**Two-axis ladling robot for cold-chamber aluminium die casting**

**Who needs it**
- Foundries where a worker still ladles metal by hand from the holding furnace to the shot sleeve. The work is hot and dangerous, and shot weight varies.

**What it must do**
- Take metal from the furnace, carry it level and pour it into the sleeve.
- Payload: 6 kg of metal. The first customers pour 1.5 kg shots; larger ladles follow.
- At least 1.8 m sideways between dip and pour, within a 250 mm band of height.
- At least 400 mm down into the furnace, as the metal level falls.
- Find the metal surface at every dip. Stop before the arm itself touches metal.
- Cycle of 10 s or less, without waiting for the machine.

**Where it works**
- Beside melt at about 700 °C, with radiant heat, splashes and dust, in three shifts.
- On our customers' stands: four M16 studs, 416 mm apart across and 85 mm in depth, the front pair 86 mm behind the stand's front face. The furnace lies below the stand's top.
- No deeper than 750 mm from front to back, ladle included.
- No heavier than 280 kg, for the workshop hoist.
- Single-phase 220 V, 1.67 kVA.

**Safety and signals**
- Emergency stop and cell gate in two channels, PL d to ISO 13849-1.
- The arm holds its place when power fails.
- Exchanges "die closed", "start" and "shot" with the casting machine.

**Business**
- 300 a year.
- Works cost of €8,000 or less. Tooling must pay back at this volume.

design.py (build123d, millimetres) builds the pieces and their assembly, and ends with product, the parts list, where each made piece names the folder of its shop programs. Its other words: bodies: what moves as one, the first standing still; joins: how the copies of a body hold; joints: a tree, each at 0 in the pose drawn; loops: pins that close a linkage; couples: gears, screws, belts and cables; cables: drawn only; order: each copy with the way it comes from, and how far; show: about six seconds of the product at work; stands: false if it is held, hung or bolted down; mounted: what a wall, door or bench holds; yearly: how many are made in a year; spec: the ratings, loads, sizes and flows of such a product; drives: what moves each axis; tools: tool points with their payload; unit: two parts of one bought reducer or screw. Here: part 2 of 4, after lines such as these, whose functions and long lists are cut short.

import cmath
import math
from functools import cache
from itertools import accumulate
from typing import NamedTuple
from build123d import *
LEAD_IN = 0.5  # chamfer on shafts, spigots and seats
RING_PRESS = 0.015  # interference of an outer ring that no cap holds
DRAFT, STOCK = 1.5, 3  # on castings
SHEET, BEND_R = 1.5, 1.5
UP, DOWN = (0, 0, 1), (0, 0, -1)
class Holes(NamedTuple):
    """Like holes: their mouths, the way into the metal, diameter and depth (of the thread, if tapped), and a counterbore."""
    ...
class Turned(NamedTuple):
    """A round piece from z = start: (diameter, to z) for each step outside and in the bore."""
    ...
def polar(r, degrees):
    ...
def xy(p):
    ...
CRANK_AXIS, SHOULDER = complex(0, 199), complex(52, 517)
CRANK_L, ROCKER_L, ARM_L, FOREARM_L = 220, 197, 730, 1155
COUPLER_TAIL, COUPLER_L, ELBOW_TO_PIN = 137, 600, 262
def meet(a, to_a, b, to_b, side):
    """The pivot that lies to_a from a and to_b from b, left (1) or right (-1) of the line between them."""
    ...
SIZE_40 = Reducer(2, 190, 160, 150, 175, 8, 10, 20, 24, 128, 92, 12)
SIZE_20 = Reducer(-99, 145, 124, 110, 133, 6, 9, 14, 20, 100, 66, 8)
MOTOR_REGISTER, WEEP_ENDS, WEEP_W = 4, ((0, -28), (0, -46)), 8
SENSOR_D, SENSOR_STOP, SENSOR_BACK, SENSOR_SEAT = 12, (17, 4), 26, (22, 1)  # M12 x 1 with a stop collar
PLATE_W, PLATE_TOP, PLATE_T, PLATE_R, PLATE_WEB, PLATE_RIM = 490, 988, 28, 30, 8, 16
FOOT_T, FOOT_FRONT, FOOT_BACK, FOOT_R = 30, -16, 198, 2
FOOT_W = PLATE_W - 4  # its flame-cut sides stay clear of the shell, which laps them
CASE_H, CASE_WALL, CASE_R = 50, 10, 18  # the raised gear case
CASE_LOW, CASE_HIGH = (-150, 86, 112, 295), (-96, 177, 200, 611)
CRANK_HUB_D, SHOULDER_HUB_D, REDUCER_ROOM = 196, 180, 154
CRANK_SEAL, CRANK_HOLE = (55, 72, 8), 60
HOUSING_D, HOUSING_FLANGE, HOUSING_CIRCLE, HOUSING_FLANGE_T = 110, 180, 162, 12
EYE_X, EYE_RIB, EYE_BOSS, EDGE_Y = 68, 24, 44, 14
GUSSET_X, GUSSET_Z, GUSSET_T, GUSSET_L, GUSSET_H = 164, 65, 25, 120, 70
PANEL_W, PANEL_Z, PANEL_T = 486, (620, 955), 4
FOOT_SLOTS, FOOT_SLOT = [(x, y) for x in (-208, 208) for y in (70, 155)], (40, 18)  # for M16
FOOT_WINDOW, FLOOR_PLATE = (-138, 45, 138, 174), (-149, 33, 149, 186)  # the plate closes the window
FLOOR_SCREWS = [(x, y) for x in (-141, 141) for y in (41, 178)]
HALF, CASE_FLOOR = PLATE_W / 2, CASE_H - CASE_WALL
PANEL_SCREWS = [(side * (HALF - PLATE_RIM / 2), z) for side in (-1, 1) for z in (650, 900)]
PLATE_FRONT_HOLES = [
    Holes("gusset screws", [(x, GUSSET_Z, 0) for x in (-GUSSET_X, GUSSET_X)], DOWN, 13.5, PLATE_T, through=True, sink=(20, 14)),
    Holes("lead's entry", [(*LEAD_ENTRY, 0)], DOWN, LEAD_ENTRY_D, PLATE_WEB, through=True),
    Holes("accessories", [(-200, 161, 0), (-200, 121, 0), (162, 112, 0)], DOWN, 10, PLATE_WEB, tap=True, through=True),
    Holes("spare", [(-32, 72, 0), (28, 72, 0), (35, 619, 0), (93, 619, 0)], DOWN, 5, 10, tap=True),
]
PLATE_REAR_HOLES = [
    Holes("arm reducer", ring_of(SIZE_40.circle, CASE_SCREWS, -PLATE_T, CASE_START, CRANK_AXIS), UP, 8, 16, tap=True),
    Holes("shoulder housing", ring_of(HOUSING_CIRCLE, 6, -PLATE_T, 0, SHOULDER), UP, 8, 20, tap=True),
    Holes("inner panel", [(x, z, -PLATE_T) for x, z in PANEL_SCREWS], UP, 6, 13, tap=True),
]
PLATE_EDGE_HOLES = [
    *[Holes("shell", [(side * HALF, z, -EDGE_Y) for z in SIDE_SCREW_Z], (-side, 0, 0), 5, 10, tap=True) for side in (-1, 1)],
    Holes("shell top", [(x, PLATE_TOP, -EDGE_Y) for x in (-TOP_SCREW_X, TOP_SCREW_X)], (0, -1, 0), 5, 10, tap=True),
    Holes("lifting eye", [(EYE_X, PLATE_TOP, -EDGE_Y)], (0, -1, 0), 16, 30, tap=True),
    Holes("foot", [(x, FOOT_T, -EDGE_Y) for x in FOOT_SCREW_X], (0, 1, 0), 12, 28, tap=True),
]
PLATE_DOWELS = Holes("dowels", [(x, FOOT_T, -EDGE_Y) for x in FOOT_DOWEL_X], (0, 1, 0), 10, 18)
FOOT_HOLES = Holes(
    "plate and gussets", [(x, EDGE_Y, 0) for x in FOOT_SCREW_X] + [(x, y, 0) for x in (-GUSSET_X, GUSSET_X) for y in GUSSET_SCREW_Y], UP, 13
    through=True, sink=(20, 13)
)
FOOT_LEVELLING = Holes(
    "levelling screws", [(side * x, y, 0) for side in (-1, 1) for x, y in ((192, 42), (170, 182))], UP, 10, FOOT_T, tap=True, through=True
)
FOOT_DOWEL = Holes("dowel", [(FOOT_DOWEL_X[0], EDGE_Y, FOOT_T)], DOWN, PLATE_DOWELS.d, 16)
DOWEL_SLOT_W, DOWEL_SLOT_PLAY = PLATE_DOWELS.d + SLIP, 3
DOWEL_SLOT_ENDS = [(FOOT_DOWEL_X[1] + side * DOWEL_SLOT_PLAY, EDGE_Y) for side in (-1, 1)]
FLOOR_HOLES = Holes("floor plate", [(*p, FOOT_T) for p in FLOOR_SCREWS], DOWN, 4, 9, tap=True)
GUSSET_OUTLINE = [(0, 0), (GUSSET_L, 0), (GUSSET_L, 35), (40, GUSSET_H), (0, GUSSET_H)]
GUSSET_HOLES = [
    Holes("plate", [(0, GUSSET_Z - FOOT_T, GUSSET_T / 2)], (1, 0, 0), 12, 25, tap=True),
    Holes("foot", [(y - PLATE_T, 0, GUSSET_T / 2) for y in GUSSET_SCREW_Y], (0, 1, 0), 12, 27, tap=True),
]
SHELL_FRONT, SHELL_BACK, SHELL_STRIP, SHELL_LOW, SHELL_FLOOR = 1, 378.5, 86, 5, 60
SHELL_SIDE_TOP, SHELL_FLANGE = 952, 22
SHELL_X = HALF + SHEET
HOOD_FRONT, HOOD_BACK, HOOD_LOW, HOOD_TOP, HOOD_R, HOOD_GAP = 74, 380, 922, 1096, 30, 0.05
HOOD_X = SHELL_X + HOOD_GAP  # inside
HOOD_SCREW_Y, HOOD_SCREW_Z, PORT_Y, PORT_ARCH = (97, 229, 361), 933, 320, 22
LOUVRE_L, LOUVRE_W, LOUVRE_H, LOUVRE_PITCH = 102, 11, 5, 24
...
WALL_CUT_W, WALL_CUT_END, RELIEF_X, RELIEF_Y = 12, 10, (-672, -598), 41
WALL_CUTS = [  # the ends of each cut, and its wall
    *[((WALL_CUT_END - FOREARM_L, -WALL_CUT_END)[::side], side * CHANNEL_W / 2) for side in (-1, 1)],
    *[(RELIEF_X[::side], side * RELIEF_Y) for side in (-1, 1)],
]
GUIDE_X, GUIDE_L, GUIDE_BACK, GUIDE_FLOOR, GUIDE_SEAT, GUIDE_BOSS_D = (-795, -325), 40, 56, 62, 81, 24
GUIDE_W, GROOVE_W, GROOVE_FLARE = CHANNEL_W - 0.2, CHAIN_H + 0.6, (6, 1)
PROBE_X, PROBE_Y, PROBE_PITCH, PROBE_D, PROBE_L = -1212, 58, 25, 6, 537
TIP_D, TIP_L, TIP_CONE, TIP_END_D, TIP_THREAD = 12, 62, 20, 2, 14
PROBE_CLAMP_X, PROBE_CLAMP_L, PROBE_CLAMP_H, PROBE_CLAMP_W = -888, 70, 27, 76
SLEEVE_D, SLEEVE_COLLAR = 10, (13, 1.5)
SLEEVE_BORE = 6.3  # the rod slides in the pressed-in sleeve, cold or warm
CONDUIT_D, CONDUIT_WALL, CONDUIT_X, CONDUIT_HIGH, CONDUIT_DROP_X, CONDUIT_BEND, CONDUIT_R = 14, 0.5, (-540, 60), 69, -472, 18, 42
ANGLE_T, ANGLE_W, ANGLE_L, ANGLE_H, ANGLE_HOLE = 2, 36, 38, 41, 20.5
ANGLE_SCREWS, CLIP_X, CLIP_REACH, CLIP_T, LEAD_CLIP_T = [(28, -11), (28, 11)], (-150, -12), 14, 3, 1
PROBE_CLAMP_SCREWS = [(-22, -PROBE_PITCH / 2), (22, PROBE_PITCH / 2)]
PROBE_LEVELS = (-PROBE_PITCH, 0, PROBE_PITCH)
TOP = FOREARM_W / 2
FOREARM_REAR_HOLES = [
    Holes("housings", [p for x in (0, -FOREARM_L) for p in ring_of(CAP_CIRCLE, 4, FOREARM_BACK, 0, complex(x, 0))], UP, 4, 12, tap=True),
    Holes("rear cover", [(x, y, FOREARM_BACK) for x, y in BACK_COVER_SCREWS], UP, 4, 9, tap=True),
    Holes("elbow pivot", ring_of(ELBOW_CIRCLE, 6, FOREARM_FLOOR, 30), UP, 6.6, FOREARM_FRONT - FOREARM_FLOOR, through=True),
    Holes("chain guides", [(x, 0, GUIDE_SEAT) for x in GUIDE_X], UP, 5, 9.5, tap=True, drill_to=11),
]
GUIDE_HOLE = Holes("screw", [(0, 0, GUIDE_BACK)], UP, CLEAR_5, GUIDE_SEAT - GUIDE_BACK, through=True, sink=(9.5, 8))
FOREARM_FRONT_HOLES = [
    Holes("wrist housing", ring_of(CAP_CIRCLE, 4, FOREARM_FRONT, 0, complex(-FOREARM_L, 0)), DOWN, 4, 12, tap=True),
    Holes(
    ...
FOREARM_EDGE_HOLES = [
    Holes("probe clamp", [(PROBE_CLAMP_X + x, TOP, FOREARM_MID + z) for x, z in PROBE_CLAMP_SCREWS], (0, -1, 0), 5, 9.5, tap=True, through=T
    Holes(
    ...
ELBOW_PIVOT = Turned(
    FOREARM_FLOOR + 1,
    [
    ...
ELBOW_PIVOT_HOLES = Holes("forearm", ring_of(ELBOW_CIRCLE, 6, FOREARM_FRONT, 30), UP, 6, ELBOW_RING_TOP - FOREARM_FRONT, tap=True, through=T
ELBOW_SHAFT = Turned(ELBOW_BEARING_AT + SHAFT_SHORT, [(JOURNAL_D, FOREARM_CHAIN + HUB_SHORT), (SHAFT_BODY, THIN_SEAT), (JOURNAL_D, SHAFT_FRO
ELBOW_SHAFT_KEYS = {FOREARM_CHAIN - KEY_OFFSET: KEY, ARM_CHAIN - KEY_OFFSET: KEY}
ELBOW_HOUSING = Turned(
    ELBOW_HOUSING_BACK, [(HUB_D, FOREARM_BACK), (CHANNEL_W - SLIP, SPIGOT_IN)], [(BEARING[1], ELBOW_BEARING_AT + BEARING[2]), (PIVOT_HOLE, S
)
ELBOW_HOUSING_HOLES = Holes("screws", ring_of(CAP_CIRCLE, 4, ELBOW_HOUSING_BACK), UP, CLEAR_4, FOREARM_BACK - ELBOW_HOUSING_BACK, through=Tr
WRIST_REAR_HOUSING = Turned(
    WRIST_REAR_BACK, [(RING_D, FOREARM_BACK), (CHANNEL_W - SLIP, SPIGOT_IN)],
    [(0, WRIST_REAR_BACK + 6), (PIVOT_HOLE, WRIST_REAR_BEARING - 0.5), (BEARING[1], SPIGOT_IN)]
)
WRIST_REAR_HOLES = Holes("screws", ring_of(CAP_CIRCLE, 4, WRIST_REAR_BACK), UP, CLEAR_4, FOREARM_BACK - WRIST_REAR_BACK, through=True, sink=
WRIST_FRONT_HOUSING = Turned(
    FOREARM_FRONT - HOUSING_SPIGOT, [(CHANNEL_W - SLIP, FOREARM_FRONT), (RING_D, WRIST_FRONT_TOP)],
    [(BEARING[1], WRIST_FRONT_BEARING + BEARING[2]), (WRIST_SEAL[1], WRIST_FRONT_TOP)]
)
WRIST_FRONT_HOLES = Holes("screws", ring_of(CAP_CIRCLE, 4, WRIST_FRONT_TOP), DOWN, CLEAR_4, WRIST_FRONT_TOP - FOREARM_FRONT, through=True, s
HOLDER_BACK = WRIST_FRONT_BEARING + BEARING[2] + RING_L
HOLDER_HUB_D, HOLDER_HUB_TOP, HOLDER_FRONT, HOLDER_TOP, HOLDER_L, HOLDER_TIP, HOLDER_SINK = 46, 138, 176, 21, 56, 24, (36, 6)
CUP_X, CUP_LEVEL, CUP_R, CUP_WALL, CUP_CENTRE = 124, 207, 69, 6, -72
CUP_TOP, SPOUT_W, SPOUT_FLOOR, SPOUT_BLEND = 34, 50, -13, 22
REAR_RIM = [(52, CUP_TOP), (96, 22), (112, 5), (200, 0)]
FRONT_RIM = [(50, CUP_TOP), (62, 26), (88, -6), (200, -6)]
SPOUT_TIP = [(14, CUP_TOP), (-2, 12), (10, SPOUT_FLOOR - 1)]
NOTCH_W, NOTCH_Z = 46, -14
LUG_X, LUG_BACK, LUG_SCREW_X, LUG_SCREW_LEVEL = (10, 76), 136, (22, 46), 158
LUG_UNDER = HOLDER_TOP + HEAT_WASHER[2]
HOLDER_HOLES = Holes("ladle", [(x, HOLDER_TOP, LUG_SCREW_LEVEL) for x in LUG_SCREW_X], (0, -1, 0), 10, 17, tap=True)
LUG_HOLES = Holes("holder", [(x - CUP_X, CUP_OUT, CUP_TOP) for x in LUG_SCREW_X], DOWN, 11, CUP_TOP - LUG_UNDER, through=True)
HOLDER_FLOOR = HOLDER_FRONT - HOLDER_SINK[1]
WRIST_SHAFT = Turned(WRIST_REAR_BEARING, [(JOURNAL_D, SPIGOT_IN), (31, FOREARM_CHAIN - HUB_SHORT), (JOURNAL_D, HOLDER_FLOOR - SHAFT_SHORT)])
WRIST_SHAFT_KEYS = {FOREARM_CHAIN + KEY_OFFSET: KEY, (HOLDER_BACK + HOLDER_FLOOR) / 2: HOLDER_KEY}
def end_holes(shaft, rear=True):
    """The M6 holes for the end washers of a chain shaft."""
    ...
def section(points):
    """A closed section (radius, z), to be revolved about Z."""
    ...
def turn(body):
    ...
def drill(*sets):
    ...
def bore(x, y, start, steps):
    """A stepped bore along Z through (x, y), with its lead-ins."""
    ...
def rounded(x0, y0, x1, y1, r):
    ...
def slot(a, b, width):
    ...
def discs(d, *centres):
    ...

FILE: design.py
def slots(size, centres, angle=0):
    with BuildSketch() as sketch:
        with Locations(*centres):
            SlotOverall(*size, rotation=angle)
    return sketch.sketch


def polygon(points):
    with BuildSketch() as sketch:
        Polygon(*points, align=None)
    return sketch.sketch


def sector(inner, outer, start, end, r, wider=0):
    """A part of a ring between two angles, its inner corners rounded by r. Both flanks may stand further out, parallel to those angles."""
    spread = {radius: math.degrees(math.asin(wider / radius)) for radius in (inner, outer)}
    arcs = [[xy(polar(radius, angle)) for angle in (start - more, (start + end) / 2, end + more)] for radius, more in spread.items()]
    with BuildSketch() as sketch:
        with BuildLine():
            for arc in arcs:
                ThreePointArc(*arc)
            for k in (0, -1):
                Line(arcs[0][k], arcs[1][k])
        make_face()
        fillet(sketch.vertices().sort_by_distance((0, 0, 0))[:2], r)
    return sketch.sketch


def layer(outline, z0, z1, mode=Mode.ADD, plane=Plane.XY):
    """The outline, extruded from z0 to z1."""
    extrude(plane.offset(z0) * outline, z1 - z0, dir=plane.z_dir, mode=mode)


def drafted(outline, z0, z1, r=0, angle=DRAFT):
    """The outline at z0, narrowing toward z1, where its edge is rounded by r."""
    with BuildPart() as form:
        for face in outline.faces():
            face = face if face.normal_at().Z * (z1 - z0) > 0 else -face
            extrude(Pos(0, 0, z0) * face, abs(z1 - z0), taper=angle)
        if r:
            fillet(form.edges().filter_by_position(Axis.Z, z1 - 0.01, z1 + 0.01).filter_by(lambda e: e.bounding_box().size.Z < 0.01), r)
    return form.part


def two_ways(outline, back, parting, front, r=0, angle=1):
    """A cast form that draws both ways from the parting."""
    add([drafted(outline, parting, back, r, angle), drafted(outline, parting, front, r, angle)])


def cored(d, centres, back, parting, front):
    """Holes that the sand leaves, narrowest (d) at the parting."""
    for z in sorted({back, front} - {parting}):
        add(drafted(discs(d + 2 * abs(z - parting) * math.tan(math.radians(DRAFT)), *centres), z, parting), mode=Mode.SUBTRACT)


def roots(part, z):
    """The edges where walls stand on the level faces at height z."""
    floors = part.faces().filter_by(Plane.XY).filter_by_position(Axis.Z, z - 0.01, z + 0.01)
    return [
        e for face in floors
        for e in face.edges() if any(part.is_inside(e @ 0.5 + face.normal_at() * 0.5 + (e % 0.5).cross(face.normal_at()) * side) for side in (-0.3, 0.3))
    ]


def keyways(d, keys):
    """Closed keyways on the +X side of a shaft, for the key at each level."""
    for z, (width, _, length, depth) in keys.items():
        layer(slot((0, z - (length - width) / 2), (0, z + (length - width) / 2), width), d / 2 - depth, d / 2, Mode.SUBTRACT, Plane.YZ)


def turned(body, *holes):
    with BuildPart() as piece:
        turn(body)
        drill(*holes)
    return piece.part


# ================================================================ frame
def plate_outline(grow=0):
    with BuildSketch() as sketch:
        add(rounded(-HALF - grow, FOOT_T - grow, HALF + grow, PLATE_TOP + grow, 0))
        fillet(sketch.vertices().group_by(Axis.Y)[-1], PLATE_R + grow)
    return sketch.sketch


def case_outline():
    with BuildSketch() as sketch:
        add(rounded(*CASE_LOW, 0))
        add(rounded(*CASE_HIGH, 0))
        fillet(sketch.vertices(), CASE_R)
    return sketch.sketch


def case_pockets():
    """The hollow of the gear case, round the two hubs."""
    (x0, z0, _, z1), (x2, z2, x3, z3), wall, hub = CASE_LOW, CASE_HIGH, CASE_WALL, CRANK_HUB_D / 2
    neck = (x2 + wall, z1 - wall, 0)
    with BuildSketch() as sketch:
        add(rounded(x2 + wall, z2 + wall, x3 - wall, z3 - wall, 0))
        add(rounded(x0 + wall - 2, z0 + wall, -hub, CRANK_AXIS.imag, 0))
        add(rounded(x0 + wall - 2, CRANK_AXIS.imag, x2 + wall, z1 - wall, 0))
        add(discs(CRANK_HUB_D, xy(CRANK_AXIS)), mode=Mode.SUBTRACT)
        add(discs(SHOULDER_HUB_D, xy(SHOULDER)), mode=Mode.SUBTRACT)
        corners = sketch.vertices().sort_by_distance(neck)[1:]
        fillet([v for v in corners if abs(v.Y - CRANK_AXIS.imag) > 1], 18)
        fillet(sketch.vertices().sort_by_distance(neck)[0], CASE_R + wall)
    return sketch.sketch


def plate_pockets():
    """The bays between rim, ribs and gear case."""
    edge, low, rib = HALF - PLATE_RIM, FOOT_T + GUSSET_H, 12
    bays = [
        (-edge, CASE_HIGH[3] + rib, EYE_X - 16, PLATE_TOP - PLATE_RIM),
        (EYE_X - 16 + EYE_RIB, CASE_HIGH[3] + rib, edge, PLATE_TOP - EYE_BOSS),
        (-edge, CASE_LOW[3], CASE_HIGH[0], CASE_HIGH[3]),
        (-edge, low, CASE_LOW[0], CASE_LOW[3] - rib),
        (CASE_HIGH[2], CASE_HIGH[1], edge, CASE_HIGH[3]),
        (CASE_LOW[2], low, edge, CASE_HIGH[1] - rib),
    ]
    with BuildSketch() as sketch:
        for bay in bays:
            add(rounded(*bay, 12))
    return sketch.sketch


def stop_lug():
    """It stands in from the wall of the reducer's room, with radial flanks."""
    return Pos(*xy(CRANK_AXIS)) * sector(STOP_LUG_R, REDUCER_ROOM / 2 + 7, *STOP_LUG, 2)


def plate_cores():
    rear = -PLATE_T - STOCK
    with BuildPart() as room:
        add(drafted(discs(REDUCER_ROOM, xy(CRANK_AXIS)), rear, CASE_FLOOR - 2, 4))
        add(drafted(stop_lug(), CASE_FLOOR, STOP_LUG_BACK), mode=Mode.SUBTRACT)
        fillet(room.edges(Select.NEW), 2)
    return [*drafted(case_pockets(), rear, CASE_FLOOR, 4).solids(), room.part]


@cache
def plate_casting():
    """With stock on its rear face, on its edge and in the two seats."""
    rear = -PLATE_T - STOCK
    with BuildPart() as plate:
        two_ways(plate_outline(STOCK), rear, -PLATE_WEB, 0)
        add(drafted(case_outline(), 0, CASE_H, 2))
        fillet(plate.faces().filter_by(Plane.XY).filter_by_position(Axis.Z, -0.1, 0.1)[0].inner_wires()[0].edges(), 4)
        add(drafted(plate_pockets(), rear, -PLATE_WEB, 4), mode=Mode.SUBTRACT)
        add(plate_cores(), mode=Mode.SUBTRACT)
        cored(HOUSING_D - 2 * STOCK - 2, [xy(SHOULDER)], rear, -PLATE_WEB, CASE_H)
    return plate.part


CRANK_SEAT = [  # its second step lies in the cored room
    (SIZE_40.spigot, SIZE_40.seat + SIZE_40.front + 1), (2 * STOP_GAP_R, CASE_FLOOR - 2), (CRANK_SEAL[1], CASE_FLOOR + CRANK_SEAL[2]), (0, CASE_H)
]
HOUSING_SEAT = [(HOUSING_D, CASE_H - 3), (HOUSING_D + 1, CASE_H)]


def make_front_plate():
    with BuildPart() as plate:
        add(plate_casting())
        layer(plate_outline(), -PLATE_T, CASE_H, Mode.INTERSECT)
        bore(*xy(CRANK_AXIS), -PLATE_T, CRANK_SEAT)
        layer(discs(CRANK_HOLE, xy(CRANK_AXIS)), CASE_FLOOR, CASE_H, Mode.SUBTRACT)
        bore(*xy(SHOULDER), -PLATE_T, HOUSING_SEAT)
        drill(*PLATE_FRONT_HOLES, *PLATE_REAR_HOLES, *PLATE_EDGE_HOLES, PLATE_DOWELS, LIMIT_HOLES)
    return plate.part


def foot_outline():
    with BuildSketch() as sketch:
        add(rounded(-FOOT_W / 2, FOOT_FRONT, FOOT_W / 2, FOOT_BACK, FOOT_R))
        add(rounded(*FOOT_WINDOW, 20), mode=Mode.SUBTRACT)
    return sketch.sketch


def make_foot():
    with BuildPart() as foot:
        layer(foot_outline(), 0, FOOT_T)
        with BuildSketch(), Locations(*FOOT_SLOTS):
            SlotOverall(*FOOT_SLOT, rotation=90)
        extrude(amount=FOOT_T, mode=Mode.SUBTRACT)
        layer(slot(*DOWEL_SLOT_ENDS, DOWEL_SLOT_W), FOOT_T - FOOT_DOWEL.depth, FOOT_T, Mode.SUBTRACT)
        drill(FOOT_HOLES, FOOT_LEVELLING, FOOT_DOWEL, FLOOR_HOLES)
    return foot.part


def floor_plate_outline():
    with BuildSketch() as sketch:
        add(rounded(*FLOOR_PLATE, 6))
        add(discs(CLEAR_4, *FLOOR_SCREWS), mode=Mode.SUBTRACT)
    return sketch.sketch


def make_floor_plate():
    with BuildPart() as plate:
        layer(floor_plate_outline(), 0, SHEET)
    return plate.part


@cache
def make_gusset():
    with BuildPart() as gusset:
        layer(polygon(GUSSET_OUTLINE), 0, GUSSET_T)
        drill(*GUSSET_HOLES)
    return gusset.part


# ================================================================ housing
def strip(points, radius, t=SHEET):
    """The section of a bent sheet with square bends: its middle line through points, and the bends' inside radius."""
    with BuildSketch() as sketch:
        with BuildLine() as middle:
            FilletPolyline(*points, radius=radius + t / 2)
        trace(middle.wire(), line_width=t)
    return sketch.sketch


def side_plane(side, x):
    """The plane at x, with y and z of the housing as its own x and y."""
    return Plane((side * x, 0, 0), x_dir=(0, 1, 0), z_dir=(1, 0, 0))


def louvres(places, t=SHEET):
    """Louvres on the sheet's outer face, open toward -Y."""
    with BuildPart() as hood:
        layer(polygon([(-LOUVRE_W / 2, 0), (LOUVRE_W / 2, 0), (-LOUVRE_W / 2, LOUVRE_H)]), -LOUVRE_L / 2, LOUVRE_L / 2, plane=Plane.YZ)
        ends = [(-LOUVRE_L / 2, 0), (LOUVRE_L / 2, 0), (LOUVRE_L / 2 - LOUVRE_H, LOUVRE_H), (LOUVRE_H - LOUVRE_L / 2, LOUVRE_H)]
        layer(polygon(ends), -LOUVRE_W, LOUVRE_W, Mode.INTERSECT, Plane.XZ)
    add([place * hood.part for place in places])
    add([place * Pos(0, 0, -t) * hood.part for place in places], mode=Mode.SUBTRACT)


def make_shell():
    x, top = HALF + SHEET / 2, PLATE_TOP + SHEET / 2
    flange_y = SHELL_BACK - SHEET - BEND_R
    with BuildPart() as shell:
        layer(strip([(-x, SHELL_LOW), (-x, top), (x, top), (x, SHELL_LOW)], PLATE_R), -flange_y, -SHELL_FRONT, plane=Plane.XZ)
        layer(rounded(SHELL_STRIP, SHELL_SIDE_TOP, SHELL_BACK, HOOD_TOP, 0), -PLATE_W, PLATE_W, Mode.SUBTRACT, Plane.YZ)
        layer(rounded(FOOT_BACK, 0, SHELL_BACK, SHELL_FLOOR, 0), -PLATE_W, PLATE_W, Mode.SUBTRACT, Plane.YZ)
        for side in (-1, 1):
            flange = [(side * x, flange_y - 5), (side * x, SHELL_BACK - SHEET / 2), (side * (SHELL_X - SHELL_FLANGE), SHELL_BACK - SHEET / 2)]
            layer(strip(flange, BEND_R), SHELL_FLOOR, SHELL_SIDE_TOP)
            wall = side_plane(side, HALF)
            layer(discs(4 + SHEET, *SHELL_COLLARS[side]), -side * COLLAR_H, 0, plane=wall)
            for d, centres in [(4, SHELL_COLLARS[side]), *SHELL_HOLES[side]]:
                layer(discs(d, *centres), -3, 3, Mode.SUBTRACT, wall)
            layer(slots(SHELL_SLOT, SHELL_SIDE_SLOTS, 90), -3, 3, Mode.SUBTRACT, wall)
        layer(discs(4 + SHEET, *REAR_SCREWS), SHEET - SHELL_BACK, SHEET + COLLAR_H - SHELL_BACK, plane=Plane.XZ)
        layer(discs(4, *REAR_SCREWS), -SHELL_BACK, 5 - SHELL_BACK, Mode.SUBTRACT, Plane.XZ)
        for d, centres in SHELL_TOP_HOLES:
            layer(discs(d, *centres), PLATE_TOP, PLATE_TOP + SHEET, Mode.SUBTRACT)
        layer(slots(SHELL_SLOT, SHELL_TOP_SLOTS), PLATE_TOP, PLATE_TOP + SHEET, Mode.SUBTRACT)
    return shell.part


def make_hood():
    x, top = HOOD_X + SHEET / 2, HOOD_TOP - SHEET / 2
    with BuildPart() as hood:
        layer(strip([(-x, HOOD_LOW), (-x, top), (x, top), (x, HOOD_LOW)], HOOD_R), -HOOD_BACK, -HOOD_FRONT, plane=Plane.XZ)
        layer(slots(HOOD_SLOT, [(y, HOOD_SCREW_Z) for y in HOOD_SCREW_Y], 90), -PLATE_W, PLATE_W, Mode.SUBTRACT, Plane.YZ)
        layer(slot((PORT_Y, HOOD_LOW - PORT_ARCH), PORT_AT, 2 * PORT_ARCH), 0, PLATE_W, Mode.SUBTRACT, Plane.YZ)
        louvres([Location(Plane((side * (HOOD_X + SHEET), y, z), x_dir=(0, side, 0), z_dir=(side, 0, 0))) for side in (-1, 1) for y, z in HOOD_LOUVRES])
    return hood.part


def hood_end_outline():
    with BuildSketch() as sketch:
        add(rounded(-HOOD_X, PLATE_TOP - 14, HOOD_X, HOOD_TOP - SHEET, 0))
        fillet(sketch.vertices().group_by(Axis.Y)[-1], HOOD_R)
        add(plate_outline(SHEET + 0.3), mode=Mode.SUBTRACT)
    return sketch.sketch


@cache
def make_hood_end():
    with BuildPart() as end:
        layer(hood_end_outline(), 0, SHEET)
    return end.part


def rear_panel_outline():
    """The upright part, down to the beginning of its bend."""
    with BuildSketch() as sketch:
        add(plate_outline(SHEET - 0.5))
        add(rounded(-PLATE_W, 0, PLATE_W, REAR_FLOOR + SHEET + BEND_R + 6, 0), mode=Mode.SUBTRACT)
        add(discs(CLEAR_4, *REAR_SCREWS), mode=Mode.SUBTRACT)
    return sketch.sketch


def make_rear_panel():
    y, floor, lip = SHELL_BACK + SHEET / 2, REAR_FLOOR + SHEET / 2, REAR_LIP_Y + SHEET / 2
    with BuildPart() as panel:
        layer(rear_panel_outline(), -SHELL_BACK - SHEET, -SHELL_BACK, plane=Plane.XZ)
        layer(strip([(y, floor + 20), (y, floor), (lip, floor), (lip, REAR_LIP_LOW)], BEND_R), -REAR_TRAY_W / 2, REAR_TRAY_W / 2, plane=Plane.YZ)
    return panel.part


def box_wall(half, height, flange):
    """From the lid's middle over one wall to its flange; a wall without one stands on a loose flange."""
    x, top = half - SHEET / 2, height - SHEET / 2
    foot = [(x, SHEET / 2), (half + flange, SHEET / 2)] if flange else [(x, SHEET)]
    return strip([(0, top), (x, top), *foot], BEND_R)


def box_walls(size, height, sides, flange=0):
    for angle in sides:
        half, span = (size[0] / 2, size[1] / 2) if angle % 180 == 0 else (size[1] / 2, size[0] / 2)
        plane = Plane((0, 0, 0), x_dir=(*xy(polar(1, angle)), 0), z_dir=(*xy(polar(1, angle - 90)), 0))
        layer(box_wall(half, height, flange), SHEET + BEND_R - span, span - SHEET - BEND_R, plane=plane)


def make_vent_box():
    with BuildPart() as box:
        box_walls(VENT_SIZE, VENT_H, (0, 90, 180, 270))
        louvres([Pos(x, y, VENT_H) for x, y in VENT_LOUVRES])
    return box.part


def vent_outline(grow, r):
    x, y = (size / 2 + grow for size in VENT_SIZE)
    return rounded(-x, -y, x, y, r)


def vent_flange_outline():
    with BuildSketch() as sketch:
        add(vent_outline(BOX_FLANGE, VENT_FLANGE_R))
        add(vent_outline(-SHEET, 1), mode=Mode.SUBTRACT)
        add(discs(CLEAR_4, *VENT_SCREWS), mode=Mode.SUBTRACT)
    return sketch.sketch


def make_vent_flange():
    with BuildPart() as flange:
        layer(vent_flange_outline(), 0, SHEET)
    return flange.part


def make_connector_box():
    """A hood over the sockets; they are plugged from below, at its open bottom."""
    with BuildPart() as box:
        box_walls(PLUG_BOX_SIZE, PLUG_BOX_H, (0, 90, 180), BOX_FLANGE)
        layer(discs(CLEAR_4, *PLUG_BOX_SCREWS), 0, SHEET, Mode.SUBTRACT)
    return box.part


def inner_panel_outline():
    with BuildSketch() as sketch:
        add(rounded(-PANEL_W / 2, PANEL_Z[0], PANEL_W / 2, PANEL_Z[1], 4))
        add(discs(6.6, *PANEL_SCREWS), mode=Mode.SUBTRACT)
    return sketch.sketch


def make_inner_panel():
    with BuildPart() as panel:
        layer(inner_panel_outline(), 0, PANEL_T)
        drill(PANEL_TAPS, PANEL_GLAND, PANEL_STANDOFFS)
    return panel.part


def make_interface_board():
    with BuildPart() as board:
        with BuildSketch():
            Rectangle(*BOARD_SIZE)
            with Locations(*BOARD_HOLES):
                Circle(1.6, mode=Mode.SUBTRACT)
        extrude(amount=BOARD_T)
    return board.part


# ================================================================ arm drive and linkage
def motor_adapter(reducer):
    body, *holes = adapter(reducer)
    with BuildPart() as ring:
        turn(body)
        layer(slot(*WEEP_ENDS, WEEP_W), 0, MOTOR_REGISTER, Mode.SUBTRACT)
        drill(*holes)
    return ring.part


def make_arm_adapter():
    return motor_adapter(SIZE_40)


def make_ladle_adapter():
    return motor_adapter(SIZE_20)


def stop_gap(corner=STOP_CORNER):
    return sector(STOP_GAP_R, CRANK_FLANGE_D / 2 + 15, *STOP_GAP, corner, BUFFER_L)


def make_crank_shaft():
    with BuildPart() as shaft:
        turn(CRANK_SHAFT)
        layer(stop_gap(), SIZE_40.level, CRANK_FLANGE, Mode.SUBTRACT)
        drill(CRANK_SHAFT_HOLES, *BUFFER_TAPS)
        keyways(CRANK_SHAFT_D, {CLAMP_MID: CRANK_KEY})
    return shaft.part


def buffer_outline():
    return rounded(-BUFFER_H / 2, -BUFFER_W / 2, BUFFER_H / 2, BUFFER_W / 2, 0)


@cache
def make_buffer():
    with BuildPart() as buffer:
        layer(buffer_outline(), 0, BUFFER_L)
        drill(BUFFER_HOLE)
    return buffer.part

def crank_outline():
    """Its left flank is drawn in, to clear the rocker's end."""
    half, (waist_x, waist_y) = CLAMP_W / 2, CRANK_WAIST
    with BuildSketch() as sketch:
        Polygon(
            (CLAMP_GAP / 2, half), (CLAMP_GAP / 2, -half), xy(CRANK_KNEE), xy(CRANK_TANGENT), (CRANK_L, waist_y), (waist_x, waist_y), (CLAMP_L - 8, half),
            align=None
        )
        add(discs(2 * CRANK_END_R, (CRANK_L, 0)))
        fillet([v for v in sketch.vertices() if abs(v.Y - waist_y) < 0.01 or abs(v.X - waist_x) < 0.01], 30)
        Circle(CRANK_SHAFT_D / 2, mode=Mode.SUBTRACT)
    return sketch.sketch


PIN_EYE = [(PIN_HEAD[0] + 1, PIN_SEAT), (PIN_D, LINK_FRONT)]


def make_crank():
    with BuildPart() as crank:
        layer(crank_outline(), LINK_BACK, CLAMP_FRONT)
        layer(rounded(CLAMP_L, -CLAMP_W, 2 * CRANK_L, CLAMP_W, 0), LINK_FRONT, CLAMP_FRONT, Mode.SUBTRACT)
        fillet(crank.edges().group_by(Axis.Z)[-1].sort_by(Axis.X)[-1], CLAMP_R)
        layer(slot(*CRANK_POCKET, CRANK_POCKET_W), LINK_FRONT - CRANK_POCKET_DEPTH, LINK_FRONT, Mode.SUBTRACT)
        bore(CRANK_L, 0, LINK_BACK, PIN_EYE)
        drill(CRANK_CLAMP_HOLES)
    return crank.part


def crank_cap_outline():
    with BuildSketch() as sketch:
        add(rounded(-CLAMP_CAP_L, -CLAMP_W / 2, -CLAMP_GAP / 2, CLAMP_W / 2, 0))
        fillet(sketch.vertices().group_by(Axis.X)[0], 5)
        Circle(CRANK_SHAFT_D / 2, mode=Mode.SUBTRACT)
    return sketch.sketch


def make_crank_cap():
    width, _, length, depth = CAP_KEYWAY
    with BuildPart() as cap:
        layer(crank_cap_outline(), LINK_BACK, CLAMP_FRONT)
        layer(slot((0, CLAMP_MID - (length - width) / 2), (0, CLAMP_MID + (length - width) / 2), width), -CRANK_SHAFT_D / 2 - depth, 0, Mode.SUBTRACT, Plane.YZ)
        drill(CRANK_CAP_HOLES)
    return cap.part


def rocker_outline():
    with BuildSketch() as sketch:
        add(rounded(0, -ROCKER_W / 2, ROCKER_L, ROCKER_W / 2, 0))
        Circle(ROCKER_HUB_D / 2)
        add(discs(2 * ROCKER_END_R, (ROCKER_L, 0)))
        fillet([v for v in sketch.vertices() if abs(abs(v.Y) - ROCKER_W / 2) < 0.01], ROCKER_BLEND)
    return sketch.sketch


ROCKER_SEAT = [(ROCKER_BEARING[1] - RING_PRESS, ROCKER_SHOULDER), (ROCKER_HOLE, ROCKER_SHOULDER + ROCKER_GAP), (ROCKER_BEARING[1] - RING_PRESS, LINK_FRONT)]


def make_rocker():
    with BuildPart() as rocker:
        layer(rocker_outline(), LINK_BACK, LINK_FRONT)
        bore(0, 0, LINK_BACK, ROCKER_SEAT)
        bore(ROCKER_L, 0, LINK_BACK, PIN_EYE)
    return rocker.part


COUPLER_PARTING = COUPLER_FRONT - COUPLER_WALL


@cache
def coupler_casting():
    hubs, rear, front = [(x, 0) for x in CAP_TURNS], HUB_BACK - STOCK, HUB_FRONT + STOCK
    with BuildPart() as coupler:
        two_ways(rounded(-COUPLER_TAIL, -COUPLER_W / 2, COUPLER_L, COUPLER_W / 2, 0), COUPLER_BACK, COUPLER_PARTING, COUPLER_FRONT)
        two_ways(discs(HUB_D + 1, *hubs), rear, COUPLER_PARTING, front)
        fillet(roots(coupler.part, COUPLER_BACK) + roots(coupler.part, COUPLER_FRONT), 3)
        cored(PIVOT_HOLE - 2 * STOCK - 2, hubs, rear, COUPLER_PARTING, front)
        for x0, x1 in COUPLER_POCKETS:
            add(drafted(rounded(x0, COUPLER_WALL - COUPLER_W / 2, x1, COUPLER_W / 2 - COUPLER_WALL, 12), COUPLER_BACK, COUPLER_PARTING, 4), mode=Mode.SUBTRACT)
    return coupler.part


def make_coupler():
    with BuildPart() as coupler:
        add(coupler_casting())
        split(bisect_by=Plane.XY.offset(HUB_BACK))
        for x, play in PIVOT_FLOAT.items():
            layer(discs(HUB_D + 2, (x, 0)), HUB_FRONT + play, HUB_FRONT + STOCK, Mode.SUBTRACT)
            bore(x, 0, HUB_BACK, [(PIVOT_HOLE, PIVOT_FLOOR - play), (BEARING[1], HUB_FRONT + play)])
        drill(COUPLER_HOLES)
    return coupler.part


@cache
def make_link_pin():
    return turned(LINK_PIN)


@cache
def make_pin_ring():
    return turned(PIN_RING)


@cache
def make_inner_spacer():
    return turned(INNER_SPACER)


@cache
def make_outer_spacer():
    return turned(OUTER_SPACER)


def cap_notches():
    with BuildSketch() as sketch:
        for angle in range(0, 360, 90):
            add(slot(xy(polar(CAP_CIRCLE / 2, angle)), xy(polar(HUB_D / 2 + CAP_NOTCH, angle)), CAP_NOTCH))
    return sketch.sketch


def red_cap(size):
    with BuildPart() as cap:
        revolve(section([*size.body.contour()[:-2], (HUB_D / 2, size.t), *size.body.contour(inside=True)[::-1]]), Axis.Z)
        fillet(cap.edges().group_by(Axis.Z)[-1], size.r)
        layer(cap_notches(), size.seat, size.t, Mode.SUBTRACT)
        drill(size.holes)
    return cap.part


@cache
def make_cap():
    return red_cap(PIVOT_CAP)


def make_elbow_cap():
    return red_cap(ELBOW_CAP)


# ================================================================ main arm and shoulder
def tail_outline():
    return Rot(0, 0, TAIL_ANGLE) * rounded(-TAIL_L, -TAIL_W / 2, 0, TAIL_W / 2, 2)


def on_pad(low, high, reach=0):
    """A strip along the counterweight's pad, from low to high over the tail's edge."""
    return Rot(0, 0, TAIL_ANGLE) * rounded(WEIGHT_ALONG - PAD_L / 2 - reach, TAIL_W / 2 + low, WEIGHT_ALONG + PAD_L / 2 + reach, TAIL_W / 2 + high, 0)


@cache
def arm_casting():
    with BuildPart() as arm:
        two_ways(slot((0, 0), (ARM_L, 0), ARM_W), ARM_BACK, ARM_PARTING, ARM_FRONT + STOCK)
        for x, back in ARM_HUBS:
            add(drafted(discs(ARM_W - 1, (x, 0)), ARM_BACK + 1, back - STOCK, angle=1))
        two_ways(tail_outline(), TAIL_BACK, ARM_PARTING, TAIL_FRONT)
        two_ways(on_pad(-8, STOCK), TAIL_BACK, ARM_PARTING, TAIL_FRONT)
        for x0, x1 in ARM_POCKETS:
            add(drafted(rounded(x0, ARM_WALL - ARM_W / 2, x1, ARM_W / 2 - ARM_WALL, 12), ARM_FRONT + STOCK, ARM_PARTING, 4), mode=Mode.SUBTRACT)
        for (x, back), d in zip(ARM_HUBS, (SHOULDER_D, ELBOW_HOLE)):
            cored(d - 2 * STOCK - 2, [(x, 0)], back - STOCK, ARM_PARTING, ARM_FRONT + STOCK)
    return arm.part


ARM_SHOULDER_SEAT = [(SHOULDER_D, SHOULDER_SEAT), (SHOULDER_FLANGE + 1, ARM_FRONT)]
ARM_ELBOW_SEAT = [(ELBOW_BEARING[1], ELBOW_REAR_CONE + ELBOW_BEARING[2]), (ELBOW_HOLE, ELBOW_FRONT_CONE - ELBOW_BEARING[2]), (ELBOW_BEARING[1], ARM_FRONT)]


def make_main_arm():
    with BuildPart() as arm:
        add(arm_casting())
        split(bisect_by=Plane.XY.offset(ARM_FRONT), keep=Keep.BOTTOM)
        for x, back in ARM_HUBS:
            layer(discs(ARM_W, (x, 0)), back - STOCK, back, Mode.SUBTRACT)
        layer(on_pad(0, 2 * STOCK, 1), TAIL_BACK, TAIL_FRONT, Mode.SUBTRACT)
        bore(0, 0, SHOULDER_HUB_BACK, ARM_SHOULDER_SEAT)
        bore(ARM_L, 0, ELBOW_HUB_BACK, ARM_ELBOW_SEAT)
        drill(ARM_FRONT_HOLES, *ARM_REAR_HOLES, *ARM_EDGE_HOLES, ELBOW_GREASE, ARM_DOWEL)
    return arm.part


COVER_ROOF = ARM_COVER_TOP - COVER_WALL


@cache
def arm_cover_casting():
    rim = ARM_FRONT - STOCK
    with BuildPart() as cover:
        add(drafted(slot((0, 0), (ARM_L, 0), ARM_W), COVER_ROOF, ARM_COVER_TOP, 1.5, 1))
        add(drafted(slot((0, 0), (ARM_L, 0), ARM_W), COVER_ROOF, rim, angle=1))
        add(drafted(slot((0, 0), (ARM_L, 0), ARM_W - 2 * COVER_WALL + 1), rim, COVER_ROOF, 3, 1), mode=Mode.SUBTRACT)
        add(drafted(discs(16, *[(x, 0) for x in COVER_POST_X]), COVER_ROOF, rim))
        fillet([e for e in roots(cover.part, COVER_ROOF) if e.is_closed], 3)
    return cover.part


def make_arm_cover():
    with BuildPart() as cover:
        add(arm_cover_casting())
        split(bisect_by=Plane.XY.offset(ARM_FRONT))
        drill(COVER_HOLES, COVER_DOWEL)
    return cover.part


def make_counterweight():
    with BuildPart() as weight:
        turn(COUNTERWEIGHT)
        for angle, flat in ((-90, WEIGHT_FLAT), (WEIGHT_HOLE_ANGLE, WEIGHT_CREST)):
            layer(Rot(0, 0, angle) * rounded(flat, -WEIGHT_D / 2, WEIGHT_D, WEIGHT_D / 2, 0), WEIGHT_BACK, WEIGHT_FRONT, Mode.SUBTRACT)
        drill(WEIGHT_HOLES, WEIGHT_LIFT_HOLES)
    return weight.part


def make_shoulder_shaft():
    return turned(SHOULDER_SHAFT, SHOULDER_SHAFT_HOLES)


def make_shoulder_housing():
    return turned(SHOULDER_HOUSING, HOUSING_HOLES, *SHOULDER_GREASE)


def make_seal_sleeve():
    return turned(SEAL_SLEEVE)


@cache
def make_rocker_spacer():
    return turned(ROCKER_SPACER)


def make_drive_bracket():
    return turned(DRIVE_BRACKET, *BRACKET_HOLES, POUR_SENSOR_HOLE, SET_SCREW_ACCESS)


# ================================================================ chain drive
def hub_keyway(z0, z1, angle=0):
    layer(Rot(0, 0, angle) * rounded(0, -KEYWAY_W / 2, KEYWAY_TO, KEYWAY_W / 2, 0), z0, z1, Mode.SUBTRACT)


def make_drive_flange():
    with BuildPart() as flange:
        turn(DRIVE_FLANGE)
        hub_keyway(DRIVE_FLANGE.start, DRIVE_FLANGE.end)
        drill(DRIVE_FLANGE_HOLES)
    return flange.part


def cam_outline():
    """The lobe's leading edge lies on the X axis, opposite the set screw."""
    with BuildSketch() as sketch:
        add(sector(CAM_D / 2 - 5, LOBE_R, -LOBE_W, 0, 1))
        Circle(CAM_D / 2)
        fillet(sketch.vertices().filter_by(lambda v: v.X > 0 and abs(math.hypot(v.X, v.Y) - CAM_D / 2) < 0.01), LOBE_ROOT)
    return sketch.sketch


def make_pour_cam():
    with BuildPart() as cam:
        layer(cam_outline(), 0, CAM_T)
        bore(0, 0, 0, [(SPROCKET_HUB, CAM_T)])
        drill(SET_SCREW_HOLE)
    return cam.part


def chain_shaft(body, keys, rear=True):
    with BuildPart() as shaft:
        turn(body)
        keyways(SHAFT_D, keys)
        drill(*end_holes(body, rear))
    return shaft.part


def make_ladle_shaft():
    return chain_shaft(LADLE_SHAFT, LADLE_SHAFT_KEYS)


def make_elbow_shaft():
    return chain_shaft(ELBOW_SHAFT, ELBOW_SHAFT_KEYS)


def make_wrist_shaft():
    return chain_shaft(WRIST_SHAFT, WRIST_SHAFT_KEYS, rear=False)


def tooth_flank():
    """Above the gap on the X axis: where the roller's seat ends, the centre of the flank's arc, and the tooth's point."""
    way = polar(1, 180 - TOOTH_SEAT_ANGLE / 2)
    centre = PITCH_R + (TOOTH_SEAT_R + TOOTH_FLANK_R) * way
    opposite = centre.conjugate() * polar(1, 360 / TEETH)
    return PITCH_R + TOOTH_SEAT_R * way, centre, meet(centre, TOOTH_FLANK_R, opposite, TOOTH_FLANK_R, 1)


def tooth_outline():
    """Each flank runs on from the roller's seat without a kink; the turned rim cuts off the points."""
    leave, _, point = tooth_flank()
    with BuildSketch() as sketch:
        with BuildLine():
            for k in range(TEETH):
                place = polar(1, k * 360 / TEETH)
                RadiusArc(xy(point.conjugate() * place), xy(leave.conjugate() * place), -TOOTH_FLANK_R)
                ThreePointArc(xy(leave.conjugate() * place), xy((PITCH_R - TOOTH_SEAT_R) * place), xy(leave * place))
                RadiusArc(xy(leave * place), xy(point * place), -TOOTH_FLANK_R)
        make_face()
    return sketch.sketch


def sprocket_profile():
    """The turned outside, with the teeth tapered on both sides toward their tips."""
    tip, half, (high, thinner), steps = TOOTH_TIP_D / 2, TOOTH_W / 2, TOOTH_TAPER, SPROCKET.contour()
    rim = [k for k, (r, _) in enumerate(steps) if r > SPROCKET_HUB / 2]
    return [*steps[: rim[0]], (tip - high, -half), (tip, thinner - half), (tip, half - thinner), (tip - high, half), *steps[rim[-1] + 1 :]]


@cache
def make_sprocket():
    with BuildPart() as sprocket:
        revolve(section(sprocket_profile() + SPROCKET.contour(inside=True)[::-1]), Axis.Z)
        layer(tooth_outline(), SPROCKET.start, SPROCKET.end, Mode.INTERSECT)
        hub_keyway(SPROCKET.start, SPROCKET.end)
    return sprocket.part


def make_shaft_ring():
    return turned(SHAFT_RING)


END_WASHER = Turned(0, [(WASHER_D, WASHER_T)])
WASHER_BORE = [(WASHER_HOLE / 2, 0), (WASHER_HOLE / 2, WASHER_T - (WASHER_SINK - WASHER_HOLE) / 2), (WASHER_SINK / 2, WASHER_T)]


@cache
def make_end_washer():
    with BuildPart() as washer:
        revolve(section(END_WASHER.contour() + WASHER_BORE[::-1]), Axis.Z)
    return washer.part


# ================================================================ forearm and wrist
POSTS = [(-CAP_CIRCLE / 2, 0), (CAP_CIRCLE / 2 - FOREARM_L, 0)]  # for the housing screw between the chain's strands


def forearm_outline(grow=0):
    return slot((-FOREARM_L, 0), (0, 0), FOREARM_W + 2 * grow)


def pin_pad(grow=0):
    return discs(PIN_PAD_D + 2 * grow, (-ELBOW_TO_PIN, 0))


@cache
def forearm_casting():
    """A channel that is open to the rear, with stock on all its outer faces."""
    back, front = FOREARM_BACK - STOCK, FOREARM_FRONT + STOCK
    with BuildPart() as forearm:
        two_ways(forearm_outline(STOCK), back, FOREARM_FLOOR, front)
        add(drafted(pin_pad(STOCK), front, PIN_PAD_TOP + STOCK))
        add(drafted(slot((-FOREARM_L, 0), (0, 0), CHANNEL_W - STOCK), back, FOREARM_FLOOR, 3, 1), mode=Mode.SUBTRACT)
        add(drafted(discs(POST_D + 2, *POSTS), FOREARM_FLOOR + 1, back))
        add(drafted(discs(PIN_BOSS_D + 1, (-ELBOW_TO_PIN, 0)), FOREARM_FLOOR + 1, PIN_SEAT - STOCK, angle=1))
        add(drafted(discs(GUIDE_BOSS_D, *[(x, 0) for x in GUIDE_X]), FOREARM_FLOOR + 1, GUIDE_SEAT - STOCK))
        for x0, x1 in WINDOWS:
            add(drafted(rounded(x0, -WINDOW_W / 2, x1, WINDOW_W / 2, 12), front, FOREARM_FLOOR), mode=Mode.SUBTRACT)
    return forearm.part


ELBOW_SEAT = [(CHANNEL_W, FOREARM_FLOOR), (ELBOW_PILOT, FOREARM_FRONT)]
WRIST_SEAT = [(CHANNEL_W, FOREARM_FRONT)]
FOREARM_PIN_EYE = [(PIN_D, PIN_PAD_TOP)]


def make_forearm():
    with BuildPart() as forearm:
        add(forearm_casting())
        layer(forearm_outline(), FOREARM_BACK, PIN_PAD_TOP, Mode.INTERSECT)
        layer(forearm_outline(1) - pin_pad(), FOREARM_FRONT, PIN_PAD_TOP, Mode.SUBTRACT)
        layer(discs(PIN_BOSS_D + 2, (-ELBOW_TO_PIN, 0)), PIN_SEAT - STOCK, PIN_SEAT, Mode.SUBTRACT)
        layer(discs(GUIDE_BOSS_D + 2, *[(x, 0) for x in GUIDE_X]), GUIDE_SEAT - STOCK, GUIDE_SEAT, Mode.SUBTRACT)
        for ends, y in WALL_CUTS:
            layer(slot(*[(x, y - math.copysign(WALL_CUT_W / 2, y)) for x in ends], WALL_CUT_W), FOREARM_BACK, FOREARM_FLOOR, Mode.SUBTRACT)
        bore(0, 0, FOREARM_BACK, ELBOW_SEAT)
        bore(-FOREARM_L, 0, FOREARM_BACK, WRIST_SEAT)
        bore(-ELBOW_TO_PIN, 0, PIN_SEAT, FOREARM_PIN_EYE)
        drill(*FOREARM_REAR_HOLES, *FOREARM_FRONT_HOLES, *FOREARM_EDGE_HOLES)
    return forearm.part


def guide_outline():
    return rounded(-GUIDE_L / 2, -GUIDE_W / 2, GUIDE_L / 2, GUIDE_W / 2, 0)


def groove_wall(y, side):
    """A wall of the groove at y, flared at both ends for the chain's plates."""
    half, (run, flare), wall = GUIDE_L / 2, GROOVE_FLARE, y + side * GROOVE_W / 2
    return [(-half, wall + side * flare), (run - half, wall), (half - run, wall), (half, wall + side * flare)][::side]


@cache
def make_chain_guide():
    with BuildPart() as guide:
        layer(guide_outline(), GUIDE_BACK, GUIDE_SEAT)
        for y in (-PITCH_R, PITCH_R):
            layer(polygon(groove_wall(y, 1) + groove_wall(y, -1)), GUIDE_FLOOR, GUIDE_SEAT, Mode.SUBTRACT)
        drill(GUIDE_HOLE)
    return guide.part


def inspection_cover_outline():
    with BuildSketch() as sketch:
        add(rounded(INSPECTION_X[0], -INSPECTION_W / 2, INSPECTION_X[1], INSPECTION_W / 2, 6))
        add(discs(CLEAR_4, *[p[:2] for p in FOREARM_FRONT_HOLES[1].at]), mode=Mode.SUBTRACT)
    return sketch.sketch


def make_inspection_cover():
    with BuildPart() as cover:
        layer(inspection_cover_outline(), 0, SHEET)
    return cover.part


def back_cover_outline():
    with BuildSketch() as sketch:
        add(rounded(20 - FOREARM_L, -TOP, -20, TOP, 0))
        add(discs(RING_D + 1, (0, 0), (-FOREARM_L, 0)), mode=Mode.SUBTRACT)
        add(discs(CLEAR_4, *BACK_COVER_SCREWS), mode=Mode.SUBTRACT)
    return sketch.sketch


def make_back_cover():
    with BuildPart() as cover:
        layer(back_cover_outline(), 0, SHEET)
    return cover.part


def make_elbow_pivot():
    return turned(ELBOW_PIVOT, ELBOW_PIVOT_HOLES)


def make_elbow_housing():
    return turned(ELBOW_HOUSING, ELBOW_HOUSING_HOLES)


def make_wrist_rear_housing():
    return turned(WRIST_REAR_HOUSING, WRIST_REAR_HOLES)


def make_wrist_front_housing():
    return turned(WRIST_FRONT_HOUSING, WRIST_FRONT_HOLES)


def holder_outline():
    r = HOLDER_HUB_D / 2
    corner = (-math.sqrt(r**2 - HOLDER_TOP**2), HOLDER_TOP)
    with BuildSketch() as sketch:
        with BuildLine():
            ThreePointArc(corner, (-r, 0), (0, -r))
            Polyline((0, -r), (12, -r), (HOLDER_L, HOLDER_TOP - HOLDER_TIP), (HOLDER_L, HOLDER_TOP), corner)
        make_face()
    return sketch.sketch


HOLDER_BORE = [(SHAFT_D, HOLDER_FLOOR), (HOLDER_SINK[0], HOLDER_FRONT)]


def make_ladle_holder():
    with BuildPart() as holder:
        layer(holder_outline(), HOLDER_HUB_TOP, HOLDER_FRONT)
        layer(discs(HOLDER_HUB_D) & holder_outline(), HOLDER_BACK, HOLDER_HUB_TOP)
        bore(0, 0, HOLDER_BACK, HOLDER_BORE)
        hub_keyway(HOLDER_BACK, HOLDER_FRONT, KEY_ANGLE)
        drill(HOLDER_HOLES)
    return holder.part


@cache
def cup_form(inset, top):
    """The cup with its spout as a full body, on the cup's axis, with 1 degree of draft; inset by the wall, it is the room inside."""
    r, half, reach, lean = CUP_R - inset, SPOUT_W / 2 - inset, -CUP_X - 12 - inset, math.tan(math.radians(1))
    keel = SPOUT_FLOOR + SPOUT_W / 2
    with BuildPart() as form:
        with BuildSketch(Plane.XZ):
            with BuildLine():
                bottom = CenterArc((0, CUP_CENTRE), r, -90, 89)
                x, z, _ = bottom @ 1
                Polyline((x, z), (x + (top - z) * lean, top), (0, top), (0, CUP_CENTRE - r))
            make_face()
        revolve(axis=Axis.Z)
        with BuildSketch(Plane.YZ):
            with BuildLine():
                floor = CenterArc((0, keel), half, -179, 178)
                y, z, _ = floor @ 1
                Polyline((y, z), (y + (top - z) * lean, top), (-y - (top - z) * lean, top), (-y, z))
            make_face()
        extrude(amount=reach)
        fillet(form.edges(Select.NEW).filter_by(lambda e: e.center().Z < top - 1), SPOUT_BLEND + inset)
    return form.part


def above_rim():
    """All that lies over the stepped rim and beyond the spout's lip."""
    high = CUP_TOP + 40
    with BuildPart() as room:
        for rim, y0, y1 in ((REAR_RIM, 0, -CUP_R - 10), (FRONT_RIM, 0, CUP_R + 10)):
            points = [(x - CUP_X, z) for x, z in rim]
            layer(polygon([*points, (points[-1][0], high), (points[0][0], high)]), y0, y1, plane=Plane.XZ)
        layer(rounded(0, NOTCH_Z, CUP_R + 10, high, 0), -NOTCH_W / 2, NOTCH_W / 2, plane=Plane.XZ)
        lip = [(x - CUP_X, z) for x, z in SPOUT_TIP]
        with BuildSketch(Plane.XZ):
            with BuildLine():
                ThreePointArc(*lip)
                Polyline(lip[2], (-CUP_X - 30, lip[2][1]), (-CUP_X - 30, high), (lip[0][0], high), lip[0])
            make_face()
        extrude(amount=SPOUT_W / 2 + 2, both=True)
    return room.part


def lug_outline():
    return rounded(LUG_X[0] - CUP_X, SPOUT_W / 2 - CUP_WALL / 2, LUG_X[1] - CUP_X, CUP_LEVEL - LUG_BACK, 4)

def make_ladle():
    with BuildPart() as ladle:
        add(cup_form(0, CUP_TOP))
        add(drafted(lug_outline(), CUP_TOP, LUG_UNDER))
        add(cup_form(CUP_WALL, CUP_TOP + 10), mode=Mode.SUBTRACT)
        add(above_rim(), mode=Mode.SUBTRACT)
        drill(LUG_HOLES)
    return ladle.part


# ================================================================ probes and conduit (X along the forearm, Z up from its top edge)
PROBE_H = PROBE_Y - TOP
PROBE_CLAMP_HOLES = [
    Holes("knobs", [(0, y, PROBE_CLAMP_H) for y in PROBE_LEVELS], DOWN, 5, PROBE_CLAMP_H - PROBE_H - SLEEVE_D / 2 + 1, tap=True, through=True),
    Holes("screws", [(x, -y, PROBE_CLAMP_H) for x, y in PROBE_CLAMP_SCREWS], DOWN, CLEAR_5, PROBE_CLAMP_H, through=True, sink=(9.5, 9)),
]
PROBE_CLAMP_BORES = Holes("sleeves", [(PROBE_CLAMP_L / 2, y, PROBE_H) for y in PROBE_LEVELS], (-1, 0, 0), SLEEVE_D, PROBE_CLAMP_L, through=True)
SLEEVE = Turned(-PROBE_CLAMP_L, [(SLEEVE_D + 0.08, 0), SLEEVE_COLLAR], [(SLEEVE_BORE, SLEEVE_COLLAR[1])], edge=0.3)
SLEEVE_HOLE = Holes("knob", [(-SLEEVE_D / 2 - 0.1, 0, -PROBE_CLAMP_L / 2)], (1, 0, 0), CLEAR_5, 4, through=True)
PROBE_ROD, ROD_THREAD = Turned(0, [(PROBE_D, PROBE_L)]), 22
PROBE_LUG = Turned(-8, [(PROBE_D + 1, 1), (3.5, 6)], [(PROBE_D, 0), (0, 6)], edge=0.2)
BUSH_L = 8  # in the conduit's open end
TIP_PROFILE = [(TIP_D / 2 - LEAD_IN, 0), (TIP_D / 2, LEAD_IN), (TIP_D / 2, TIP_L - TIP_CONE), (TIP_END_D / 2, TIP_L)]
TIP_HOLE = Holes("rod", [(0, 0, 0)], UP, PROBE_D, TIP_THREAD + 3, tap=True)


def make_probe_clamp():
    with BuildPart() as clamp:
        Box(PROBE_CLAMP_L, PROBE_CLAMP_W, PROBE_CLAMP_H, align=(Align.CENTER, Align.CENTER, Align.MIN))
        drill(PROBE_CLAMP_BORES, *PROBE_CLAMP_HOLES)
    return clamp.part


@cache
def make_probe_sleeve():
    """It insulates a rod. The knob's ceramic tip bears on the rod through the cross hole, and so keys the sleeve."""
    return turned(SLEEVE, SLEEVE_HOLE)


@cache
def make_probe_rod():
    return turned(PROBE_ROD)


@cache
def make_probe_tip():
    with BuildPart() as tip:
        revolve(section([(0, 0), *TIP_PROFILE, (0, TIP_L)]), Axis.Z)
        drill(TIP_HOLE)
    return tip.part


def make_conduit_bracket():
    t = ANGLE_T
    with BuildPart() as bracket:
        layer(strip([(ANGLE_L, t / 2), (t / 2, t / 2), (t / 2, ANGLE_H)], t, t), -ANGLE_W / 2, ANGLE_W / 2, plane=Plane.XZ)
        layer(discs(ANGLE_HOLE, (0, CONDUIT_HIGH - TOP)), 0, t, Mode.SUBTRACT, Plane.YZ)
        layer(discs(CLEAR_4, *ANGLE_SCREWS), 0, t, Mode.SUBTRACT)
    return bracket.part


# ================================================================ bought parts, to their catalogue sizes
SOCKET_HEADS = {4: (7, 3), 5: (8.5, 4), 6: (10, 5), 8: (13, 6), 10: (16, 8), 12: (18, 10)}  # ISO 4762: head, key
BUTTON_HEADS = {3: (5.7, 1.65, 2), 4: (7.6, 2.2, 2.5), 5: (9.5, 2.75, 3)}  # ISO 7380: head, height, key


def hexagon(across):
    with BuildSketch() as sketch:
        RegularPolygon(across / 2, 6, major_radius=False)
    return sketch.sketch


def shank(d, length):
    return [(0, -length), (d / 2 - 0.5, -length), (d / 2, 0.5 - length)]


@cache
def cap_screw(d, length):
    head, key = SOCKET_HEADS[d]
    with BuildPart() as screw:
        revolve(section([*shank(d, length), (d / 2, 0), (head / 2, 0), (head / 2, 0.9 * d), (head / 2 - 0.1 * d, d), (0, d)]), Axis.Z)
        layer(hexagon(key), 0.45 * d, d, Mode.SUBTRACT)
    return screw.part


@cache
def button_screw(d, length):
    head, height, key = BUTTON_HEADS[d]
    with BuildPart() as screw:
        revolve(
            section([*shank(d, length), (d / 2, 0), (head / 2, 0), (head / 2, 0.15 * height), (0.42 * head, 0.55 * height), (0.22 * head, height), (0, height)]),
            Axis.Z
        )
        layer(hexagon(key), 0.4 * height, height, Mode.SUBTRACT)
    return screw.part


@cache
def end_screw():
    with BuildPart() as screw:
        revolve(section([*shank(6, 20), (3, 3 - WASHER_SINK / 2), (WASHER_SINK / 2, 0), (0, 0)]), Axis.Z)
        layer(hexagon(4), -2.4, 0, Mode.SUBTRACT)
    return screw.part


def set_screw(d, length):
    with BuildPart() as screw:
        revolve(section([*shank(d, length), (d / 2, 0), (0, 0)]), Axis.Z)
        layer(hexagon(d / 2), -0.4 * length, 0, Mode.SUBTRACT)
    return screw.part


@cache
def hex_bolt(d, length, across, height):
    with BuildPart() as bolt:
        revolve(section([*shank(d, length), (d / 2, 0), (0, 0)]), Axis.Z)
        layer(hexagon(across), 0, height)
    return bolt.part


@cache
def hex_nut(d, across, height):
    with BuildPart() as nut:
        layer(hexagon(across), 0, height)
        layer(discs(d), 0, height, Mode.SUBTRACT)
    return nut.part


@cache
def locknut(d, pitch, outside, height):
    with BuildPart() as nut:
        revolve(section([(d / 2, 0), (d / 2 + 4, 0), (outside / 2, 2), (outside / 2, height), (d / 2, height)]), Axis.Z)
        with PolarLocations(outside / 2, 4):
            Box(5, 6, 2 * height, mode=Mode.SUBTRACT)
    return nut.part


@cache
def sleeve_of(inside, outside, height, edge=0.3):
    return turned(Turned(0, [(outside, height)], [(inside, height)] if inside else [], edge))


def ball_ring(size, outer):
    """A sealed ball or needle bearing as two plain rings."""
    d, outside, width = size
    split_d = d + 0.32 * (outside - d) if size == BEARING else d + 0.42 * (outside - d)
    return sleeve_of(split_d + 0.2, outside, width, 0.3) if outer else sleeve_of(d, split_d, width, 0.3)


@cache
def taper_ring(size, cup):
    """A tapered roller bearing: the cone's back face at z = 0, the cup's at its width."""
    d, outside, width = size
    large, small, front = outside / 2 - 3, outside / 2 - 7.5, 0.24 * width
    points = [(large + 0.1, front), (outside / 2, front), (outside / 2, width - 0.8), (outside / 2 - 0.8, width), (small + 0.1, width)]
    if not cup:
        points = [(d / 2 + 0.8, 0), (d / 2 + 7, 0), (large, front), (small + 4.5 / (width - front), width - 1), (d / 2, width - 1), (d / 2, 0.8)]
    with BuildPart() as ring:
        revolve(section(points), Axis.Z)
    return ring.part


@cache
def lip_seal(d, outside, width):
    r, rim = d / 2, outside / 2 + 0.15
    with BuildPart() as seal:
        revolve(
            section([
                (r + 1, width), (rim, width), (rim, 0), (rim - 1.2, 0), (rim - 1.2, width - 1.5), (r + 2.2, width - 1.5), (r + 1.6, 1), (r + 0.6, 1),
                (r - 0.15, 2.2), (r + 1, 4)
            ]),
            Axis.Z
        )
    return seal.part


@cache
def o_ring(d):
    with BuildPart() as ring:
        Torus(d / 2 + 1, 1)
    return ring.part


@cache
def parallel_key(size):
    width, height, length, _ = size
    with BuildPart() as key:
        layer(slot((0, (width - length) / 2), (0, (length - width) / 2), width), 0, height, plane=Plane.YZ)
    return key.part


@cache
def proximity_sensor(reach):
    """Its stop collar stands on z = 0; the thread, with the sensing face at its end, points to -Z."""
    with BuildPart() as sensor:
        turn(Turned(-reach, [(SENSOR_D, SENSOR_BACK)]))
        layer(hexagon(SENSOR_STOP[0]), 0, SENSOR_STOP[1])
    return sensor.part


@cache
def grease_nipple():
    """DIN 71412 A."""
    with BuildPart() as nipple:
        turn(Turned(-5.5, [(6, 3), (4.5, 6), (6.5, 10)], edge=0.8))
        layer(hexagon(7), 0, 3)
    return nipple.part


@cache
def relief_valve():
    with BuildPart() as valve:
        turn(Turned(-5.5, [(6, 4), (7, 9), (4, 11)]))
        layer(hexagon(9), 0, 4)
    return valve.part
